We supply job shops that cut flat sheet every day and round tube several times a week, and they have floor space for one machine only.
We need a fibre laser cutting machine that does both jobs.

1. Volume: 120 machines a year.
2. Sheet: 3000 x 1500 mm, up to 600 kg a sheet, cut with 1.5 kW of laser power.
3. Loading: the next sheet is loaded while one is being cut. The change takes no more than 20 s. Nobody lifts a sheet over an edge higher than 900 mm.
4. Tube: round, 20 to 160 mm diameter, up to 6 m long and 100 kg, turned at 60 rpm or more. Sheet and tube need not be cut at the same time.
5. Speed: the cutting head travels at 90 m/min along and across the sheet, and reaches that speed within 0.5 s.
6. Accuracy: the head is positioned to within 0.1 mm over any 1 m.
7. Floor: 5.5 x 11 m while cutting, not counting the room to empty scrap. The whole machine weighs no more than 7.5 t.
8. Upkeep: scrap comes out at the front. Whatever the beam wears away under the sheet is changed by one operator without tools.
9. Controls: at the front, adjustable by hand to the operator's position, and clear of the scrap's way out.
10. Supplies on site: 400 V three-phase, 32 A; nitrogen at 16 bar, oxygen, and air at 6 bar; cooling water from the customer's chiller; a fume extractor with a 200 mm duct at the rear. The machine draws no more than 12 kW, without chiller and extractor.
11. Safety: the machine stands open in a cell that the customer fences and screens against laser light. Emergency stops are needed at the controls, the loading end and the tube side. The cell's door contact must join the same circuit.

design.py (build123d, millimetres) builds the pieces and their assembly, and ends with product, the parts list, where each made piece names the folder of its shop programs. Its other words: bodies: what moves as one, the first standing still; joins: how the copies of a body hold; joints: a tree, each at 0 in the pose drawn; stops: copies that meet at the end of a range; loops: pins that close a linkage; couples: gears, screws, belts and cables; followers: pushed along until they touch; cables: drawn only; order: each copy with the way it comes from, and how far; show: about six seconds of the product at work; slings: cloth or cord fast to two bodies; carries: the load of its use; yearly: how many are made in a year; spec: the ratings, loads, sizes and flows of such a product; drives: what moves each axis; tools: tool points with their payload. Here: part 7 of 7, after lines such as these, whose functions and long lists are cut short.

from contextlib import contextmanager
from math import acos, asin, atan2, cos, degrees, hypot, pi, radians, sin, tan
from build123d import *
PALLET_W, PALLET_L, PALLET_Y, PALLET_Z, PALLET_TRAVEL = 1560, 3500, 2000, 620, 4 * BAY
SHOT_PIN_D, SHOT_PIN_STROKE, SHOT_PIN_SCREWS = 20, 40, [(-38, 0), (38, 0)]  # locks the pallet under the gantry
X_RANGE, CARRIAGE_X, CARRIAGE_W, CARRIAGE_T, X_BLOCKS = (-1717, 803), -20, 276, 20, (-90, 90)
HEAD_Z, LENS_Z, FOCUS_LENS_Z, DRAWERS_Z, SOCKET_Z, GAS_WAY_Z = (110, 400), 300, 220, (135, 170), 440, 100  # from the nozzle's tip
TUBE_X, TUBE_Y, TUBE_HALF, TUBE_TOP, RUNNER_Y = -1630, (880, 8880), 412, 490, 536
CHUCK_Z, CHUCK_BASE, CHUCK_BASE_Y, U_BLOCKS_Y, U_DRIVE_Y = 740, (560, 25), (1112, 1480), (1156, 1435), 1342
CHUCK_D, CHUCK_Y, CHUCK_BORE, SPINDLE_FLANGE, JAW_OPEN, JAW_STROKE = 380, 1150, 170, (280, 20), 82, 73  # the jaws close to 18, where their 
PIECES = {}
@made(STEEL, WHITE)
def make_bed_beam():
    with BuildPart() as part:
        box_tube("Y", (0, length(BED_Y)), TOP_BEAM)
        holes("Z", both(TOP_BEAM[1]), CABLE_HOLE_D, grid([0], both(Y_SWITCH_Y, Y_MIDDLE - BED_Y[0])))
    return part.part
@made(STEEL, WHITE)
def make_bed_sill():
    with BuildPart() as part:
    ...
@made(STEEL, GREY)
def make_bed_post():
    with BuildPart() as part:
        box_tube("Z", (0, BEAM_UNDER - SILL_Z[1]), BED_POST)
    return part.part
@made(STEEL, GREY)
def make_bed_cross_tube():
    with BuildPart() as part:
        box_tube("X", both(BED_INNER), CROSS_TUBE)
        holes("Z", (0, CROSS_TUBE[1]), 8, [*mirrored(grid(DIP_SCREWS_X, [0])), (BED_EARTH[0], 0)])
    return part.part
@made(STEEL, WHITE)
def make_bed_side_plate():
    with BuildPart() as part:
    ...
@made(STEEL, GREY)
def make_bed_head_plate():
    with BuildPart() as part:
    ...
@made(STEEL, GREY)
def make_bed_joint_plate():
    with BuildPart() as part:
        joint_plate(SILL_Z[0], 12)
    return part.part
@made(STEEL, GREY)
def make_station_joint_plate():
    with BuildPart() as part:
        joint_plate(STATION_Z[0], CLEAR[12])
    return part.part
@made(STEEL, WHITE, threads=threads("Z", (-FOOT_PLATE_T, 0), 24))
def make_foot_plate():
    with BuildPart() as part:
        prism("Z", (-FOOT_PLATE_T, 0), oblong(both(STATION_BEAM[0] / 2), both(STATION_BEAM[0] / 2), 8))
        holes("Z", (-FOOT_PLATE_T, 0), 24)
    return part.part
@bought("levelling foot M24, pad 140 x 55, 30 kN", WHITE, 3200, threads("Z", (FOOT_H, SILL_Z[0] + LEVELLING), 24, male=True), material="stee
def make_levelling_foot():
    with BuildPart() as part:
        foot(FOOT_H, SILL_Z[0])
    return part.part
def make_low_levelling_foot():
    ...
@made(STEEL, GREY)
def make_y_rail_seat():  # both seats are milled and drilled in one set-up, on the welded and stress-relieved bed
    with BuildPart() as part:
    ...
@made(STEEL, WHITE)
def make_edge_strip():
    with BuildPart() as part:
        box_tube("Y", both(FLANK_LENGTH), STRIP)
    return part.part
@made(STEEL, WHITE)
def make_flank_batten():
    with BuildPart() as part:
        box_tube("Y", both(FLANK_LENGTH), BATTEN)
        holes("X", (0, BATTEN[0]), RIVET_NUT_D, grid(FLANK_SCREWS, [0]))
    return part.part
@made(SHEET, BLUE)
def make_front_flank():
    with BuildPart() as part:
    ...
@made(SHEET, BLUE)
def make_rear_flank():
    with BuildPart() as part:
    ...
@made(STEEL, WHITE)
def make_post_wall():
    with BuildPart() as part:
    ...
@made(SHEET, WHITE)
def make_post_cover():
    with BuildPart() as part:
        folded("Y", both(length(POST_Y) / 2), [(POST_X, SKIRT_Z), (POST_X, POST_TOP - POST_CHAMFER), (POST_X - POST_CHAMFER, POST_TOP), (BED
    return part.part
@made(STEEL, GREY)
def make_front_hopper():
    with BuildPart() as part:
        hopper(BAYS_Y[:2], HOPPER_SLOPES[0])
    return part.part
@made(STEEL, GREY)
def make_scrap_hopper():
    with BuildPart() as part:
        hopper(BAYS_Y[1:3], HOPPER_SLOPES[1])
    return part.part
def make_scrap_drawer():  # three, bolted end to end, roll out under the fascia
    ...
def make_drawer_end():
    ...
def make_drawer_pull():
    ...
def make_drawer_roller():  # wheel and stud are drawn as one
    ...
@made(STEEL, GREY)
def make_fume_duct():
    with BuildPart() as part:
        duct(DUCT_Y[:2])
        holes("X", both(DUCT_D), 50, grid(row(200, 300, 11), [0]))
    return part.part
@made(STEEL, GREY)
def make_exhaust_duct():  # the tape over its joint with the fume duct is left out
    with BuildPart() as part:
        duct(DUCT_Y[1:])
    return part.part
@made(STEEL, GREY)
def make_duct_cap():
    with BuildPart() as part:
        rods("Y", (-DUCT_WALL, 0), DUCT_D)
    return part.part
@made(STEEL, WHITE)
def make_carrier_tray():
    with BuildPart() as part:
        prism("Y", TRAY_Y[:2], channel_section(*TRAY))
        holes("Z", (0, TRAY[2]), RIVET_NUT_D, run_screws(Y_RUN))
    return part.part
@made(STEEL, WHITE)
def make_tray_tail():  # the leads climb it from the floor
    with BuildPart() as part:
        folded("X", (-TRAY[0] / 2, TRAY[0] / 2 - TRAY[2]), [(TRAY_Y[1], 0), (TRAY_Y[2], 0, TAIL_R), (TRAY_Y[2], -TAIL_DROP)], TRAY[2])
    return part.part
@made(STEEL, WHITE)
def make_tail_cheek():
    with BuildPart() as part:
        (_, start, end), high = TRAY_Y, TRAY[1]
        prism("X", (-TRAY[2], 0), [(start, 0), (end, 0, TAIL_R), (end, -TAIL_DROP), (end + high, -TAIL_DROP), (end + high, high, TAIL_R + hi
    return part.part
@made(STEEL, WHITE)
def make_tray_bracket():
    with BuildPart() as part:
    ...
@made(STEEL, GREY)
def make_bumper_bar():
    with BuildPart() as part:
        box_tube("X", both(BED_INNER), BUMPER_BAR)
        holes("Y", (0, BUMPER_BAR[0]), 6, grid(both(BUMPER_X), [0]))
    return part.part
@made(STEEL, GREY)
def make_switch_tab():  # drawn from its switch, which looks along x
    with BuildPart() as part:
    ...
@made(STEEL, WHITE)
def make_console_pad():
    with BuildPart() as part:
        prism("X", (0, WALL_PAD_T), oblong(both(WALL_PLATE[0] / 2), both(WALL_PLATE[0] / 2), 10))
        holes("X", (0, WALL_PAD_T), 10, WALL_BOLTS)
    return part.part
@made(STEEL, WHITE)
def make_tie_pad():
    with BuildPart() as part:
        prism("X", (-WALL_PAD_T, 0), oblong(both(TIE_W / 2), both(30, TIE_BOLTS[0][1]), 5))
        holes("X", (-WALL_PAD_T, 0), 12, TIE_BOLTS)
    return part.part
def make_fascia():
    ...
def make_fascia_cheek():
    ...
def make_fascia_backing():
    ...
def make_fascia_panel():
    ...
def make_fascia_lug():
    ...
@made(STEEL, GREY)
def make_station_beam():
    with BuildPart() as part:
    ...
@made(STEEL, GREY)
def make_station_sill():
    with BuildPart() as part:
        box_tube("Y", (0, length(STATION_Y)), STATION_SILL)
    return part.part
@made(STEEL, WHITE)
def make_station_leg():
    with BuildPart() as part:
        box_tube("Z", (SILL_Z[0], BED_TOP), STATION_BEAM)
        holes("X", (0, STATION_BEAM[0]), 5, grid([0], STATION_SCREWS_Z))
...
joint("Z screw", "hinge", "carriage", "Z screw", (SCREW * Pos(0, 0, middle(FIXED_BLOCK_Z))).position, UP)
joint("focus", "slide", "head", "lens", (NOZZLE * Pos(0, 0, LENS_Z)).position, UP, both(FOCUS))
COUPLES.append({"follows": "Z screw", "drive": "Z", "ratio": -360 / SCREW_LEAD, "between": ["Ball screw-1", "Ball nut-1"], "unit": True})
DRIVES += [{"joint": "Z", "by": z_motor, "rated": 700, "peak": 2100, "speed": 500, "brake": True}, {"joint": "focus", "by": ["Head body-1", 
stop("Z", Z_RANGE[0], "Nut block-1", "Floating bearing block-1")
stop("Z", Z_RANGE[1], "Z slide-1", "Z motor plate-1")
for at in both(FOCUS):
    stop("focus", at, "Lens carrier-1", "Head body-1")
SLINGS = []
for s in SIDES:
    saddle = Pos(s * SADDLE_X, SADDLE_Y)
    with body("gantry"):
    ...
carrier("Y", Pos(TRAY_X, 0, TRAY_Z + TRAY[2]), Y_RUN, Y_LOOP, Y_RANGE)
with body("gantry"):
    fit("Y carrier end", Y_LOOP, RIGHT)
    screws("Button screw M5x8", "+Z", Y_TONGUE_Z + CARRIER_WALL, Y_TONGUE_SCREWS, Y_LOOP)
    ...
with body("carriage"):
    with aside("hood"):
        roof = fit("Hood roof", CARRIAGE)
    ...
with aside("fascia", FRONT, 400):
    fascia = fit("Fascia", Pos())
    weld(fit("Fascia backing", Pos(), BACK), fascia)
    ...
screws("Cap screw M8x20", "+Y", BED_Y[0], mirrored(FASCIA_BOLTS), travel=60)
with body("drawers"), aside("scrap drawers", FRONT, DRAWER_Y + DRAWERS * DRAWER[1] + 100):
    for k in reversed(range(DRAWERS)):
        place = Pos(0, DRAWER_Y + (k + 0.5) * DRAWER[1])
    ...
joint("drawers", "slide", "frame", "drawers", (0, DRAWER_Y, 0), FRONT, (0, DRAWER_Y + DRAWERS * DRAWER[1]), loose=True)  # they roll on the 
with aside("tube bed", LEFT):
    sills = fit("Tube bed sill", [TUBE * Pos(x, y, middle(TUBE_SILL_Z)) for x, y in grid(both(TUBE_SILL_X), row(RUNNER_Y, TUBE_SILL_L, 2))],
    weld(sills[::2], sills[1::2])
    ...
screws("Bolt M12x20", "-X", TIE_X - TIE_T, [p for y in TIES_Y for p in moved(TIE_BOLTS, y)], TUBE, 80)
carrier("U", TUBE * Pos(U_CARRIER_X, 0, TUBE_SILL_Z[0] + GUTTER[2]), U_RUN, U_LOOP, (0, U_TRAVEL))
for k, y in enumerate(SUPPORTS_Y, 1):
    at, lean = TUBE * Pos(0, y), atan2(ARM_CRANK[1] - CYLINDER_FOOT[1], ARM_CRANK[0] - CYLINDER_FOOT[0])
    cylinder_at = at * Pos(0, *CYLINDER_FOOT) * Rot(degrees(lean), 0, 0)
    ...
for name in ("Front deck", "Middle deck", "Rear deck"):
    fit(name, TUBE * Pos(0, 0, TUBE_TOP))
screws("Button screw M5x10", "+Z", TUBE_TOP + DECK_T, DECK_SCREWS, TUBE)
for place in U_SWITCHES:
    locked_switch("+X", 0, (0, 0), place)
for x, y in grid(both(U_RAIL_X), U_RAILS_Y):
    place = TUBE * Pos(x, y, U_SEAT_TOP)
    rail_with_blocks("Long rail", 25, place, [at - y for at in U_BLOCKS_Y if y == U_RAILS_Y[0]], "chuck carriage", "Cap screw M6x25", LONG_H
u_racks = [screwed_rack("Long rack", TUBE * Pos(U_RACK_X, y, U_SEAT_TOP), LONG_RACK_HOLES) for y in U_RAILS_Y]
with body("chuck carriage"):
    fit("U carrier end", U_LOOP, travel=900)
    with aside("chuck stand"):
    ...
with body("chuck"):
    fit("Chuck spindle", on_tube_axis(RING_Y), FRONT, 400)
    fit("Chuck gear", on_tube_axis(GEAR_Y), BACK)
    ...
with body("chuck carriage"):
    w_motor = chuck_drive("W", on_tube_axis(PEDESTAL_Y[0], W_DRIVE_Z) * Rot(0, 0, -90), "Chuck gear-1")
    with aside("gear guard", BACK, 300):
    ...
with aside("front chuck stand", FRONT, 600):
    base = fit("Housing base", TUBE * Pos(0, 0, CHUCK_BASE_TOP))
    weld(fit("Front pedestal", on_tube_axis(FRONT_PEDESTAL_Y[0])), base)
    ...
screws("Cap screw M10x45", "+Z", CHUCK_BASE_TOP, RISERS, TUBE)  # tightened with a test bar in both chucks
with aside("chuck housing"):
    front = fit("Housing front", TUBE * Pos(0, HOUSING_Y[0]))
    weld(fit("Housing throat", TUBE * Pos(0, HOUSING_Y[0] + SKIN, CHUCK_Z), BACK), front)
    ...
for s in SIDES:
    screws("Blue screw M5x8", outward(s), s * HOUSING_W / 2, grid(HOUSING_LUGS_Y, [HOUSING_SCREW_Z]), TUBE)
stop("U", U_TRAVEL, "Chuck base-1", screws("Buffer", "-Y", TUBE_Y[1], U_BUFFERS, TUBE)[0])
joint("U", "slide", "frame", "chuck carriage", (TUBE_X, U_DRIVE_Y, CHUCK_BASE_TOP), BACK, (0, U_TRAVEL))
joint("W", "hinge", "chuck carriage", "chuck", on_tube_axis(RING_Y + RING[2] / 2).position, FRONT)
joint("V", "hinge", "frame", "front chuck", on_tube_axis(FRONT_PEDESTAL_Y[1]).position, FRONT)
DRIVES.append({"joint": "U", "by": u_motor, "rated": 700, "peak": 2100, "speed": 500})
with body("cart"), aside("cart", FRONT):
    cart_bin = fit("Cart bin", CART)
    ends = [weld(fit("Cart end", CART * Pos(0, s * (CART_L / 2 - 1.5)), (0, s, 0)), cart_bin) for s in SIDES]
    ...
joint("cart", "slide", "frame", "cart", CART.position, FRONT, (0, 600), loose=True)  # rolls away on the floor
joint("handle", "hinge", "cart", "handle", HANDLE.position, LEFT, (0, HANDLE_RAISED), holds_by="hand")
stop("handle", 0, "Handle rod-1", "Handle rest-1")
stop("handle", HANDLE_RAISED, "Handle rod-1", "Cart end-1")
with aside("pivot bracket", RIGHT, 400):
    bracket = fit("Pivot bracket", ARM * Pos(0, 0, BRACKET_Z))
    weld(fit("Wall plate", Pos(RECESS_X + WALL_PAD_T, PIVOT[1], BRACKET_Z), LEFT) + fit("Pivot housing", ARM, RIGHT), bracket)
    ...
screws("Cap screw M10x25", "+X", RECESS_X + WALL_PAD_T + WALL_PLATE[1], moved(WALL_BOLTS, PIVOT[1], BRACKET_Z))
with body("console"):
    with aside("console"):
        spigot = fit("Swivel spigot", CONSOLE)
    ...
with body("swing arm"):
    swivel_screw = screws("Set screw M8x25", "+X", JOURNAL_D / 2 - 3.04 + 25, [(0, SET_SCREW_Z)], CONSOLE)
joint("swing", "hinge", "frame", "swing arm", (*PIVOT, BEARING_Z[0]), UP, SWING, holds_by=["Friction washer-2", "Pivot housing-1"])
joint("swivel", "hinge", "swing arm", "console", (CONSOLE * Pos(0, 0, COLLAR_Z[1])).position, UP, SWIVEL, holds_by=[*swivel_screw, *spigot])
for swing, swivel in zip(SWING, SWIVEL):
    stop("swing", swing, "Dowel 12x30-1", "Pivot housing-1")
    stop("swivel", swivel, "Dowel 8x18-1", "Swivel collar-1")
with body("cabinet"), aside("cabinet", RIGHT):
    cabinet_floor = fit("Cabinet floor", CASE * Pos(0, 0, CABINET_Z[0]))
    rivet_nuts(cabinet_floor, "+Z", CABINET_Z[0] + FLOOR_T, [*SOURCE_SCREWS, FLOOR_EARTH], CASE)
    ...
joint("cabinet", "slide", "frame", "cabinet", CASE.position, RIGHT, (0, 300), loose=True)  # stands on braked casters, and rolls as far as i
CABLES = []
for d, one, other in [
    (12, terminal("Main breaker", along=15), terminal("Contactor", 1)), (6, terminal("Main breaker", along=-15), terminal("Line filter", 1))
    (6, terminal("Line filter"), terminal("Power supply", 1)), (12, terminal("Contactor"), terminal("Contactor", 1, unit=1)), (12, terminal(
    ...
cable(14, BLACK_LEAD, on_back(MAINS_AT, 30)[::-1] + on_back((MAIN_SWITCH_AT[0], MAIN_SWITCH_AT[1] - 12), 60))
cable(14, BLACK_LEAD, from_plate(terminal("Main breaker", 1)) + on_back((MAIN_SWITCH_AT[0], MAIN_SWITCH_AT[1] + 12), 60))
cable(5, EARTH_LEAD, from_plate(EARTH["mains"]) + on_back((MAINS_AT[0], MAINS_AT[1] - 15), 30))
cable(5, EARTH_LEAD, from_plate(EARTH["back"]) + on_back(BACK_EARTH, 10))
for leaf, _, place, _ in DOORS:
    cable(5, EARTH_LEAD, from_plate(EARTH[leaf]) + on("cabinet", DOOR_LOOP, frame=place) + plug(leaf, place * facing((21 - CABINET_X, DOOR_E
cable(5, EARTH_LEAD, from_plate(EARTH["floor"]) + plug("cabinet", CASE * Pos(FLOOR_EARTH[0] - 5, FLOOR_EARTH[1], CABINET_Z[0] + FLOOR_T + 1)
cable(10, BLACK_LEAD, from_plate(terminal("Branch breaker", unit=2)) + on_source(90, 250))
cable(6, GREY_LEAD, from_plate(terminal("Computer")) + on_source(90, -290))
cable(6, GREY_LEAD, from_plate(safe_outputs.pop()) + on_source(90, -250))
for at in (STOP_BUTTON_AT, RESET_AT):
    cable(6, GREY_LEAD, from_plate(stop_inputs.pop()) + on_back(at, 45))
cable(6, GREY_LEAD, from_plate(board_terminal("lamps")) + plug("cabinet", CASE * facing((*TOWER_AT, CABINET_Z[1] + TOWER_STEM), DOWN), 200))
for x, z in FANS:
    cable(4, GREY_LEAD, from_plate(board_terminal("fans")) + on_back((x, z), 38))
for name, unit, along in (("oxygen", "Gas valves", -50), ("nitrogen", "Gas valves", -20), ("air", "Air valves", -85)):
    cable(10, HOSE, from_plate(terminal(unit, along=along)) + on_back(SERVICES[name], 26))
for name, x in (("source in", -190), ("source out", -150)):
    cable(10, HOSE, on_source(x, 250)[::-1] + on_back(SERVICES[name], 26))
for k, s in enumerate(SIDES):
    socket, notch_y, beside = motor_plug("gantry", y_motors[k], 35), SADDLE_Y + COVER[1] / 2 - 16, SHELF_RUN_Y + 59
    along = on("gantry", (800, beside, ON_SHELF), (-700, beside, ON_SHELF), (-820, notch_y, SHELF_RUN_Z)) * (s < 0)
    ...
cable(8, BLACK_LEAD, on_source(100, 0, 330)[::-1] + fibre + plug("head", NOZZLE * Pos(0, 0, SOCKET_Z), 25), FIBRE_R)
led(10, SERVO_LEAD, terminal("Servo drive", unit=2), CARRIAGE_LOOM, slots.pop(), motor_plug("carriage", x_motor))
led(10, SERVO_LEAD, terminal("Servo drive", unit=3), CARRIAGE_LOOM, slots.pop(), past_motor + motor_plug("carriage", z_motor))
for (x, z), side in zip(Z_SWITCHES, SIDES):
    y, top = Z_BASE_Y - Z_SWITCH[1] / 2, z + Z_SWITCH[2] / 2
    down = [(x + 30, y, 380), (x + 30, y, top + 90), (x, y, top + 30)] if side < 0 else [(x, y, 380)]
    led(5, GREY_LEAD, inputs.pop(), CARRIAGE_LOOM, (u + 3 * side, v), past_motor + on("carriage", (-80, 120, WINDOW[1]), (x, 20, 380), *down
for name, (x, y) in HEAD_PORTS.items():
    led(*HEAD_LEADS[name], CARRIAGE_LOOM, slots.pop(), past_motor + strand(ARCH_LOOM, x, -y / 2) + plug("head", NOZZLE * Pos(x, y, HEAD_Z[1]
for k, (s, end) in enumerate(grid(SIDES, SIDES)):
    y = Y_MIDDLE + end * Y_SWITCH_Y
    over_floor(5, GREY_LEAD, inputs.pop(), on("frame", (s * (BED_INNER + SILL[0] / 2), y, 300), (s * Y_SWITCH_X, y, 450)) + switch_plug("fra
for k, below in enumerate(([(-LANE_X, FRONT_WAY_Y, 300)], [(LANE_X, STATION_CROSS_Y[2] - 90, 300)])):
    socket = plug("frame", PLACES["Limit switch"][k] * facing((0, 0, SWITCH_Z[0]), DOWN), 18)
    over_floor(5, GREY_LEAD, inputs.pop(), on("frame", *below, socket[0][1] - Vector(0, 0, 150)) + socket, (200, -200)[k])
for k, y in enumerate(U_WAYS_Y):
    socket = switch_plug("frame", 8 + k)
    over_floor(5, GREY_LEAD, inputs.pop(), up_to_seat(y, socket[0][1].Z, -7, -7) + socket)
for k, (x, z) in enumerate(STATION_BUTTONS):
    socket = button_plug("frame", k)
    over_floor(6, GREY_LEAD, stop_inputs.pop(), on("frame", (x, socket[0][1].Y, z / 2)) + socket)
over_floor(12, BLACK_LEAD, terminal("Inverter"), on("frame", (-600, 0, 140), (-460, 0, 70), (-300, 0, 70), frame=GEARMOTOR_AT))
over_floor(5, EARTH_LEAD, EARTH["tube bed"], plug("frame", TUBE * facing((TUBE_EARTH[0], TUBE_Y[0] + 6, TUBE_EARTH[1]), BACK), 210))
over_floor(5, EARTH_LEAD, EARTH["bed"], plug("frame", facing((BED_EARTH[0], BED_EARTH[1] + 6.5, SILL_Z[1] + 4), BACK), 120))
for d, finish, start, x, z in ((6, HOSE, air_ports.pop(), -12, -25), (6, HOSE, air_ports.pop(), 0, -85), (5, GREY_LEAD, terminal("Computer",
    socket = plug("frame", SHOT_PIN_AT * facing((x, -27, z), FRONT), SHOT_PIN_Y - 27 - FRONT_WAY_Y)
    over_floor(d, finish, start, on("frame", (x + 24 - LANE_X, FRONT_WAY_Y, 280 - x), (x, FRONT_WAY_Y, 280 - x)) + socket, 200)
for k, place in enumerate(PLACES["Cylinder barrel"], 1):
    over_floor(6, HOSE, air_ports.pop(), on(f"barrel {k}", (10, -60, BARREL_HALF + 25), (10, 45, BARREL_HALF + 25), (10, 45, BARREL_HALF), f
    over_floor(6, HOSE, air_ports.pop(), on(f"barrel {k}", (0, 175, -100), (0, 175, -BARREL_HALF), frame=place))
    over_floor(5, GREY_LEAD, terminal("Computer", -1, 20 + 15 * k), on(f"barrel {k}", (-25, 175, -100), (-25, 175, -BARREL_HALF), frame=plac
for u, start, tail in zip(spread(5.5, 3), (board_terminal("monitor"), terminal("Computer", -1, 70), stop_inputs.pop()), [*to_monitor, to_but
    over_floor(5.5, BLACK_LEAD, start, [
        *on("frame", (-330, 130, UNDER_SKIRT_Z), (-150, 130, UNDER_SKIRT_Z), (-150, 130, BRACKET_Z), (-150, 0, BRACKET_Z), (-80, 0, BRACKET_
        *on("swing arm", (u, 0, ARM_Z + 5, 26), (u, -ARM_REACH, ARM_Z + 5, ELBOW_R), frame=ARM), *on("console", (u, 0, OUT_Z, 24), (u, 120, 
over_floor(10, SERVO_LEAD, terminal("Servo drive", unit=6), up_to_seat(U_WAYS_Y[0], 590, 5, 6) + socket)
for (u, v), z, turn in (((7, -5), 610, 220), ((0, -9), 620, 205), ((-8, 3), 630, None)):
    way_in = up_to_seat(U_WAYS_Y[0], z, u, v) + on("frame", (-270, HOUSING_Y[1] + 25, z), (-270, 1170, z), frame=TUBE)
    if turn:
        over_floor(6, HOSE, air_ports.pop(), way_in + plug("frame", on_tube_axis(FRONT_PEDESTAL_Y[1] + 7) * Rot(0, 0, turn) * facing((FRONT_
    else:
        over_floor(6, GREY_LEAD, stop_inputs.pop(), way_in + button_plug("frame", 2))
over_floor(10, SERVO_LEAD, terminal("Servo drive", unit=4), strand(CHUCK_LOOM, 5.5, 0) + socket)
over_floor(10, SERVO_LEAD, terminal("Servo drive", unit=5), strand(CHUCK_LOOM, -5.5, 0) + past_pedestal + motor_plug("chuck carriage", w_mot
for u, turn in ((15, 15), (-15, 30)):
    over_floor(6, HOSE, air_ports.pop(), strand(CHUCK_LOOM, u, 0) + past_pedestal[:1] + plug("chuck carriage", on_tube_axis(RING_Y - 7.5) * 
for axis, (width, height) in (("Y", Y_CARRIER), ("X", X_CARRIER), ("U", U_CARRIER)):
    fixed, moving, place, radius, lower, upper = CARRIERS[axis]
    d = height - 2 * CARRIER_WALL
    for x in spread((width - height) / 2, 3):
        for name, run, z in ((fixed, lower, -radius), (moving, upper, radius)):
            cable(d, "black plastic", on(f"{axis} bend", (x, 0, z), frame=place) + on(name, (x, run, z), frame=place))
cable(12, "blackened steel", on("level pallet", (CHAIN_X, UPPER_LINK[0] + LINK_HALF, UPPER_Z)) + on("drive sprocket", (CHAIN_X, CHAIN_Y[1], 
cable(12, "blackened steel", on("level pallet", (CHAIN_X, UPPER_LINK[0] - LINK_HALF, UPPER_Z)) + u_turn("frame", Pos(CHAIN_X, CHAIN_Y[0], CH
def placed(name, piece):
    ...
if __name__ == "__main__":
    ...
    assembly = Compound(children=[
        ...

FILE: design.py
        *placed("Hood nose", make_hood_nose()),  # Hood nose
        *placed("Nose strip", make_nose_strip()),  # Nose strip
        *placed("Nose brow", make_nose_brow()),  # Nose brow
        *placed("Nose top", make_nose_top()),  # Nose top
        *placed("Diamond pane", make_diamond_pane()),  # Diamond pane
        *placed("X carrier end", make_x_carrier_end()),  # X carrier end
        *placed("Fascia", make_fascia()),  # Fascia
        *placed("Fascia backing", make_fascia_backing()),  # Fascia backing
        *placed("Fascia cheek", make_fascia_cheek()),  # Fascia cheek
        *placed("Fascia lug", make_fascia_lug()),  # Fascia lug
        *placed("Fascia panel", make_fascia_panel()),  # Fascia panel
        *placed("Scrap drawer", make_scrap_drawer()),  # Scrap drawer
        *placed("Drawer end", make_drawer_end()),  # Drawer end
        *placed("Drawer roller", make_drawer_roller()),  # Drawer roller
        *placed("Drawer pull", make_drawer_pull()),  # Drawer pull
        *placed("Tube bed sill", make_tube_bed_sill()),  # Tube bed sill
        *placed("Runner cap", make_runner_cap()),  # Runner cap
        *placed("Lower rung", make_lower_rung()),  # Lower rung
        *placed("Support stand", make_support_stand()),  # Support stand
        *placed("Tube bed post", make_tube_bed_post()),  # Tube bed post
        *placed("Tube bed beam", make_tube_bed_beam()),  # Tube bed beam
        *placed("Upper rung", make_upper_rung()),  # Upper rung
        *placed("U rail seat", make_u_rail_seat()),  # U rail seat
        *placed("U rack seat", make_u_rack_seat()),  # U rack seat
        *placed("Base riser", make_base_riser()),  # Base riser
        *placed("Tube bed wall", make_tube_bed_wall()),  # Tube bed wall
        *placed("Cheek edge", make_cheek_edge()),  # Cheek edge
        *placed("Tube bed end", make_tube_bed_end()),  # Tube bed end
        *placed("Tube bed end top", make_tube_bed_end_top()),  # Tube bed end top
        *placed("Cheek nose", make_cheek_nose()),  # Cheek nose
        *placed("Inner cheek", make_inner_cheek()),  # Inner cheek
        *placed("Front cheek", make_front_cheek()),  # Front cheek
        *placed("Cheek", make_cheek()),  # Cheek
        *placed("End cheek", make_end_cheek()),  # End cheek
        *placed("Tube bed batten", make_tube_bed_batten()),  # Tube bed batten
        *placed("Bed tie", make_bed_tie()),  # Bed tie
        *placed("Gutter arm", make_gutter_arm()),  # Gutter arm
        *placed("Front gutter", make_front_gutter()),  # Front gutter
        *placed("Rear gutter", make_rear_gutter()),  # Rear gutter
        *placed("Bed cable bush", make_bed_cable_bush()),  # Bed cable bush
        *placed("Low levelling foot", make_low_levelling_foot()),  # Low levelling foot
        *placed("Left nose panel", make_left_nose_panel()),  # Left nose panel
        *placed("Nose panel edge", make_nose_panel_edge()),  # Nose panel edge
        *placed("Tube bed panel", make_tube_bed_panel()),  # Tube bed panel
        *placed("Right nose panel", make_right_nose_panel()),  # Right nose panel
        *placed("U carrier run", make_u_carrier_run()),  # U carrier run
        *placed("U carrier loop", make_u_carrier_loop()),  # U carrier loop
        *placed("Cylinder barrel", make_cylinder_barrel()),  # Cylinder barrel
        *placed("Cylinder rod", make_cylinder_rod()),  # Cylinder rod
        *placed("Pin spacer", make_pin_spacer()),  # Pin spacer
        *placed("Short pin", make_short_pin()),  # Short pin
        *placed("Support brace", make_support_brace()),  # Support brace
        *placed("Support arm", make_support_arm()),  # Support arm
        *placed("Support roller", make_support_roller()),  # Support roller
        *placed("Long pin", make_long_pin()),  # Long pin
        *placed("Crank spacer", make_crank_spacer()),  # Crank spacer
        *placed("Front deck", make_front_deck()),  # Front deck
        *placed("Middle deck", make_middle_deck()),  # Middle deck
        *placed("Rear deck", make_rear_deck()),  # Rear deck
        *placed("U carrier end", make_u_carrier_end()),  # U carrier end
        *placed("Chuck base", make_chuck_base()),  # Chuck base
        *placed("Pedestal", make_pedestal()),  # Pedestal
        *placed("Pedestal gusset", make_pedestal_gusset()),  # Pedestal gusset
        *placed("Heavy washer", make_heavy_washer()),  # Heavy washer
        *placed("Reducer case 10", make_reducer_case_10()),  # Reducer case 10
        *placed("Reducer output 10", make_reducer_output_10()),  # Reducer output 10
        *placed("Reducer input 10", make_reducer_input_10()),  # Reducer input 10
        *placed("Outer ring", make_outer_ring()),  # Outer ring
        *placed("Inner ring", make_inner_ring()),  # Inner ring
        *placed("Rotary air ring", make_rotary_air_ring()),  # Rotary air ring
        *placed("Chuck spindle", make_chuck_spindle()),  # Chuck spindle
        *placed("Chuck gear", make_chuck_gear()),  # Chuck gear
        *placed("Chuck body", make_chuck_body()),  # Chuck body
        *placed("Chuck jaw", make_chuck_jaw()),  # Chuck jaw
        *placed("Reducer case 16", make_reducer_case_16()),  # Reducer case 16
        *placed("Reducer output 16", make_reducer_output_16()),  # Reducer output 16
        *placed("Reducer input 16", make_reducer_input_16()),  # Reducer input 16
        *placed("Chuck pinion", make_chuck_pinion()),  # Chuck pinion
        *placed("Shaft end washer", make_shaft_end_washer()),  # Shaft end washer
        *placed("Guard back", make_guard_back()),  # Guard back
        *placed("Rear throat", make_rear_throat()),  # Rear throat
        *placed("Gear guard", make_gear_guard()),  # Gear guard
        *placed("Guard side", make_guard_side()),  # Guard side
        *placed("Housing base", make_housing_base()),  # Housing base
        *placed("Front pedestal", make_front_pedestal()),  # Front pedestal
        *placed("Housing lug", make_housing_lug()),  # Housing lug
        *placed("Front chuck case", make_front_chuck_case()),  # Front chuck case
        *placed("Front chuck rotor", make_front_chuck_rotor()),  # Front chuck rotor
        *placed("Roller jaw", make_roller_jaw()),  # Roller jaw
        *placed("Jaw roller", make_jaw_roller()),  # Jaw roller
        *placed("Housing front", make_housing_front()),  # Housing front
        *placed("Housing throat", make_housing_throat()),  # Housing throat
        *placed("Chuck housing", make_chuck_housing()),  # Chuck housing
        *placed("Housing rim", make_housing_rim()),  # Housing rim
        *placed("Housing back", make_housing_back()),  # Housing back
        *placed("Cart bin", make_cart_bin()),  # Cart bin
        *placed("Cart end", make_cart_end()),  # Cart end
        *placed("Hitch plate", make_hitch_plate()),  # Hitch plate
        *placed("Hitch lug", make_hitch_lug()),  # Hitch lug
        *placed("Handle rest", make_handle_rest()),  # Handle rest
        *placed("Handle rod", make_handle_rod()),  # Handle rod
        *placed("Handle hub", make_handle_hub()),  # Handle hub
        *placed("Handle grip", make_handle_grip()),  # Handle grip
        *placed("Grip plug", make_grip_plug()),  # Grip plug
        *placed("Cart caster fork", make_cart_caster_fork()),  # Cart caster fork
        *placed("Cart caster wheel", make_cart_caster_wheel()),  # Cart caster wheel
        *placed("Pivot bracket", make_pivot_bracket()),  # Pivot bracket
        *placed("Wall plate", make_wall_plate()),  # Wall plate
        *placed("Pivot housing", make_pivot_housing()),  # Pivot housing
        *placed("Pivot bush", make_pivot_bush()),  # Pivot bush
        *placed("Arm cable bush", make_arm_cable_bush()),  # Arm cable bush
        *placed("Arm elbow", make_arm_elbow()),  # Arm elbow
        *placed("Swing arm", make_swing_arm()),  # Swing arm
        *placed("Console post", make_console_post()),  # Console post
        *placed("Arm knuckle", make_arm_knuckle()),  # Arm knuckle
        *placed("Swivel collar", make_swivel_collar()),  # Swivel collar
        *placed("Friction washer", make_friction_washer()),  # Friction washer
        *placed("Pivot retainer", make_pivot_retainer()),  # Pivot retainer
        *placed("Pivot cap", make_pivot_cap()),  # Pivot cap
        *placed("Swivel spigot", make_swivel_spigot()),  # Swivel spigot
        *placed("Keyboard shelf", make_keyboard_shelf()),  # Keyboard shelf
        *placed("Monitor neck", make_monitor_neck()),  # Monitor neck
        *placed("Monitor", make_monitor()),  # Monitor
        *placed("Monitor screen", make_monitor_screen()),  # Monitor screen
        *placed("Screen gasket", make_screen_gasket()),  # Screen gasket
        *placed("Keyboard", make_keyboard()),  # Keyboard
        *placed("Mouse", make_mouse()),  # Mouse
        *placed("Cabinet floor", make_cabinet_floor()),  # Cabinet floor
        *placed("Earth lug", make_earth_lug()),  # Earth lug
        *placed("Cabinet upright", make_cabinet_upright()),  # Cabinet upright
        *placed("Cabinet side", make_cabinet_side()),  # Cabinet side
        *placed("Cabinet roof", make_cabinet_roof()),  # Cabinet roof
        *placed("Cabinet plinth", make_cabinet_plinth()),  # Cabinet plinth
        *placed("Door mullion", make_door_mullion()),  # Door mullion
        *placed("Cabinet caster fork", make_cabinet_caster_fork()),  # Cabinet caster fork
        *placed("Cabinet caster wheel", make_cabinet_caster_wheel()),  # Cabinet caster wheel
        *placed("Cabinet door", make_cabinet_door()),  # Cabinet door
        *placed("Door stiffener", make_door_stiffener()),  # Door stiffener
        *placed("Hinge pin half", make_hinge_pin_half()),  # Hinge pin half
        *placed("Hinge eye half", make_hinge_eye_half()),  # Hinge eye half
        *placed("Lock housing", make_lock_housing()),  # Lock housing
        *placed("Lock handle", make_lock_handle()),  # Lock handle
        *placed("Lock cam", make_lock_cam()),  # Lock cam
        *placed("Tower base", make_tower_base()),  # Tower base
        *placed("Blue lamp", make_blue_lamp()),  # Blue lamp
        *placed("Green lamp", make_green_lamp()),  # Green lamp
        *placed("Amber lamp", make_amber_lamp()),  # Amber lamp
        *placed("Red lamp", make_red_lamp()),  # Red lamp
        *placed("Tower cap", make_tower_cap()),  # Tower cap

        *placed("Laser source", make_laser_source()),  # Laser source
        *placed("Mounting plate", make_mounting_plate()),  # Mounting plate
        *placed("Terminal board", make_terminal_board()),  # Terminal board
        *placed("Servo drive", make_servo_drive()),  # Servo drive
        *placed("Inverter", make_inverter()),  # Inverter
        *placed("Main breaker", make_main_breaker()),  # Main breaker
        *placed("Contactor", make_contactor()),  # Contactor
        *placed("Line filter", make_line_filter()),  # Line filter
        *placed("Power supply", make_power_supply()),  # Power supply
        *placed("Safety relay", make_safety_relay()),  # Safety relay
        *placed("Branch breaker", make_branch_breaker()),  # Branch breaker
        *placed("Computer", make_computer()),  # Computer
        *placed("Height controller", make_height_controller()),  # Height controller
        *placed("Gas valves", make_gas_valves()),  # Gas valves
        *placed("Air valves", make_air_valves()),  # Air valves
        *placed("Cabinet back", make_cabinet_back()),  # Cabinet back
        *placed("Cable tie bar", make_cable_tie_bar()),  # Cable tie bar
        *placed("Outlet grommet", make_outlet_grommet()),  # Outlet grommet
        *placed("Cabinet fan", make_cabinet_fan()),  # Cabinet fan
        *placed("Mains inlet", make_mains_inlet()),  # Mains inlet
        *placed("Main switch", make_main_switch()),  # Main switch
        *placed("Intake filter", make_intake_filter()),  # Intake filter
        *placed("Hose coupling", make_hose_coupling()),  # Hose coupling
        *placed("Reset button", make_reset_button()),  # Reset button
        *placed("Cabinet front", make_cabinet_front()),  # Cabinet front
        *placed("Cabinet panel", make_cabinet_panel()),  # Cabinet panel
        *placed("Blue screw M5x8", button_screw(5, 8)),  # Blue screw M5x8
        *placed("Bolt M12x20", hexagon_bolt(12, 20)),  # Bolt M12x20
        *placed("Bolt M12x30", hexagon_bolt(12, 30)),  # Bolt M12x30
        *placed("Bolt M12x90", hexagon_bolt(12, 90)),  # Bolt M12x90
        *placed("Button screw M5x10", button_screw(5, 10)),  # Button screw M5x10
        *placed("Button screw M5x14", button_screw(5, 14)),  # Button screw M5x14
        *placed("Button screw M5x8", button_screw(5, 8)),  # Button screw M5x8
        *placed("Cap screw M10x25", cap_screw(10, 25)),  # Cap screw M10x25
        *placed("Cap screw M10x45", cap_screw(10, 45)),  # Cap screw M10x45
        *placed("Cap screw M12x130", cap_screw(12, 130)),  # Cap screw M12x130
        *placed("Cap screw M12x60", cap_screw(12, 60)),  # Cap screw M12x60
        *placed("Cap screw M3x8", cap_screw(3, 8)),  # Cap screw M3x8
        *placed("Cap screw M4x14", cap_screw(4, 14)),  # Cap screw M4x14
        *placed("Cap screw M4x20", cap_screw(4, 20)),  # Cap screw M4x20
        *placed("Cap screw M4x25", cap_screw(4, 25)),  # Cap screw M4x25
        *placed("Cap screw M5x16", cap_screw(5, 16)),  # Cap screw M5x16
        *placed("Cap screw M5x20", cap_screw(5, 20)),  # Cap screw M5x20
        *placed("Cap screw M5x8", cap_screw(5, 8)),  # Cap screw M5x8
        *placed("Cap screw M6x16", cap_screw(6, 16)),  # Cap screw M6x16
        *placed("Cap screw M6x20", cap_screw(6, 20)),  # Cap screw M6x20
        *placed("Cap screw M6x25", cap_screw(6, 25)),  # Cap screw M6x25
        *placed("Cap screw M6x30", cap_screw(6, 30)),  # Cap screw M6x30
        *placed("Cap screw M6x35", cap_screw(6, 35)),  # Cap screw M6x35
        *placed("Cap screw M6x45", cap_screw(6, 45)),  # Cap screw M6x45
        *placed("Cap screw M6x6", cap_screw(6, 6)),  # Cap screw M6x6
        *placed("Cap screw M6x80", cap_screw(6, 80)),  # Cap screw M6x80
        *placed("Cap screw M8x12", cap_screw(8, 12)),  # Cap screw M8x12
        *placed("Cap screw M8x20", cap_screw(8, 20)),  # Cap screw M8x20
        *placed("Cap screw M8x25", cap_screw(8, 25)),  # Cap screw M8x25
        *placed("Cap screw M8x30", cap_screw(8, 30)),  # Cap screw M8x30
        *placed("Cap screw M8x35", cap_screw(8, 35)),  # Cap screw M8x35
        *placed("Cap screw M8x40", cap_screw(8, 40)),  # Cap screw M8x40
        *placed("Countersunk screw M6x16", countersunk_screw(6, 16)),  # Countersunk screw M6x16
        *placed("Countersunk screw M6x20", countersunk_screw(6, 20)),  # Countersunk screw M6x20
        *placed("Countersunk screw M6x25", countersunk_screw(6, 25)),  # Countersunk screw M6x25
        *placed("Dowel 12x30", round_part(12, 30)),  # Dowel 12x30
        *placed("Dowel 8x18", round_part(8, 18)),  # Dowel 8x18
        *placed("E-clip 12", e_clip()),  # E-clip 12
        *placed("Nut M12", nut(12, 18, 10.8)),  # Nut M12
        *placed("Nut M16", nut(16, 24, 14.8)),  # Nut M16
        *placed("Nut M5", nut(5, 8, 4.7)),  # Nut M5
        *placed("Nut M8", nut(8, 13, 6.8)),  # Nut M8
        *placed("Set screw M4x8", set_screw(4, 8)),  # Set screw M4x8
        *placed("Set screw M6x10", set_screw(6, 10)),  # Set screw M6x10
        *placed("Set screw M8x16", set_screw(8, 16)),  # Set screw M8x16
        *placed("Set screw M8x25", set_screw(8, 25)),  # Set screw M8x25
        *placed("Standoff M3x12", round_part(4.2, 12, 3)),  # Standoff M3x12
        *placed("Stud M5x12", round_part(5, 12)),  # Stud M5x12
        *placed("Thin nut M24", nut(24, 36, 12)),  # Thin nut M24
        *placed("Washer M12", round_part(24, 2.5, 13)),  # Washer M12
        *placed("Washer M8", round_part(16, 1.6, 8.4)),  # Washer M8
        *placed("White screw M5x10", button_screw(5, 10)),  # White screw M5x10
        *placed("White screw M5x16", button_screw(5, 16)),  # White screw M5x16
        *placed("White screw M5x8", button_screw(5, 8)),  # White screw M5x8
    ])


def from_the_base(on="frame"):
    return [j for first in JOINTS if first["on"] == on for j in (first, *from_the_base(first["moves"]))]


TUBE_CUT = TUBE_X - CARRIAGE_X

product = {
    "name": "Sheet and tube fibre laser cutter",
    "yearly": 120,
    "pieces": PIECES,
    "bodies": BODIES,
    "joins": JOINS,
    "joints": from_the_base(),
    "stops": STOPS,
    "loops": LOOPS,
    "couples": COUPLES,
    "followers": [{"joint": "dip", "between": ["Dip roller-4", dip_tracks[3]], "toward": -1}],  # all four wheels rise and fall together, each on its track
    "slings": SLINGS,  # the bellows fold, and never come taut
    "drives": DRIVES,
    "tools": [{"on": "Nozzle-1", "at": list(NOZZLE.position), "payload_kg": 0}, {"on": "Chuck body-1", "at": [TUBE_X, CHUCK_Y, CHUCK_Z], "payload_kg": 100}],  # the head carries nothing; the rear chuck shares its tube with the front one and the supports
    "cables": CABLES,
    "order": STEPS[0],
    "carries": [{"on": [f"Slat comb-{k + first}" for k in range(6)], "newtons": 5900} for first in (1, 7)],
    "show": [
        {"move": {"X": -500, "Y": -900, "Z": -48, "focus": -4}, "seconds": 1},
        {"move": {"X": 550}, "seconds": 0.8},
        {"move": {"Y": 700}, "seconds": 1.1},
        {"move": {"X": -500}, "seconds": 0.8},
        {"move": {"Z": 230, "focus": 0, "Y": -1400, "U": 1500, "support 1": 64, "support 2": 64}, "seconds": 3},
        {"move": {"X": TUBE_CUT, **{f"{name} {k}": 42 for name in ("jaw", "roller jaw") for k in (1, 2, 3)}}, "seconds": 0.9},
        {"move": {"U": 1050, "Z": 31}, "seconds": 0.9},
        {"move": {"W": 360, "V": 360}, "seconds": 1},
        {"move": {"Z": 230}, "seconds": 0.6},
        {"move": {"X": 0, "shot pin": SHOT_PIN_STROKE}, "seconds": 1},
        {"move": {"pallets": PALLET_TRAVEL, "Y": 0}, "seconds": 2.5},
        {"move": {"shot pin": 0}, "seconds": 0.4},
    ],
    "spec": {"grams": 6500000, "volts": 400, "watts": 12000,
             "flows": [{"of": "nitrogen", "bar": 16, "in": list((NOZZLE * Pos(*HEAD_PORTS["gas"], HEAD_Z[1] + 14)).position), "out": list((NOZZLE * Pos(0, 0, 1)).position), "bore": 1.2}]},
}
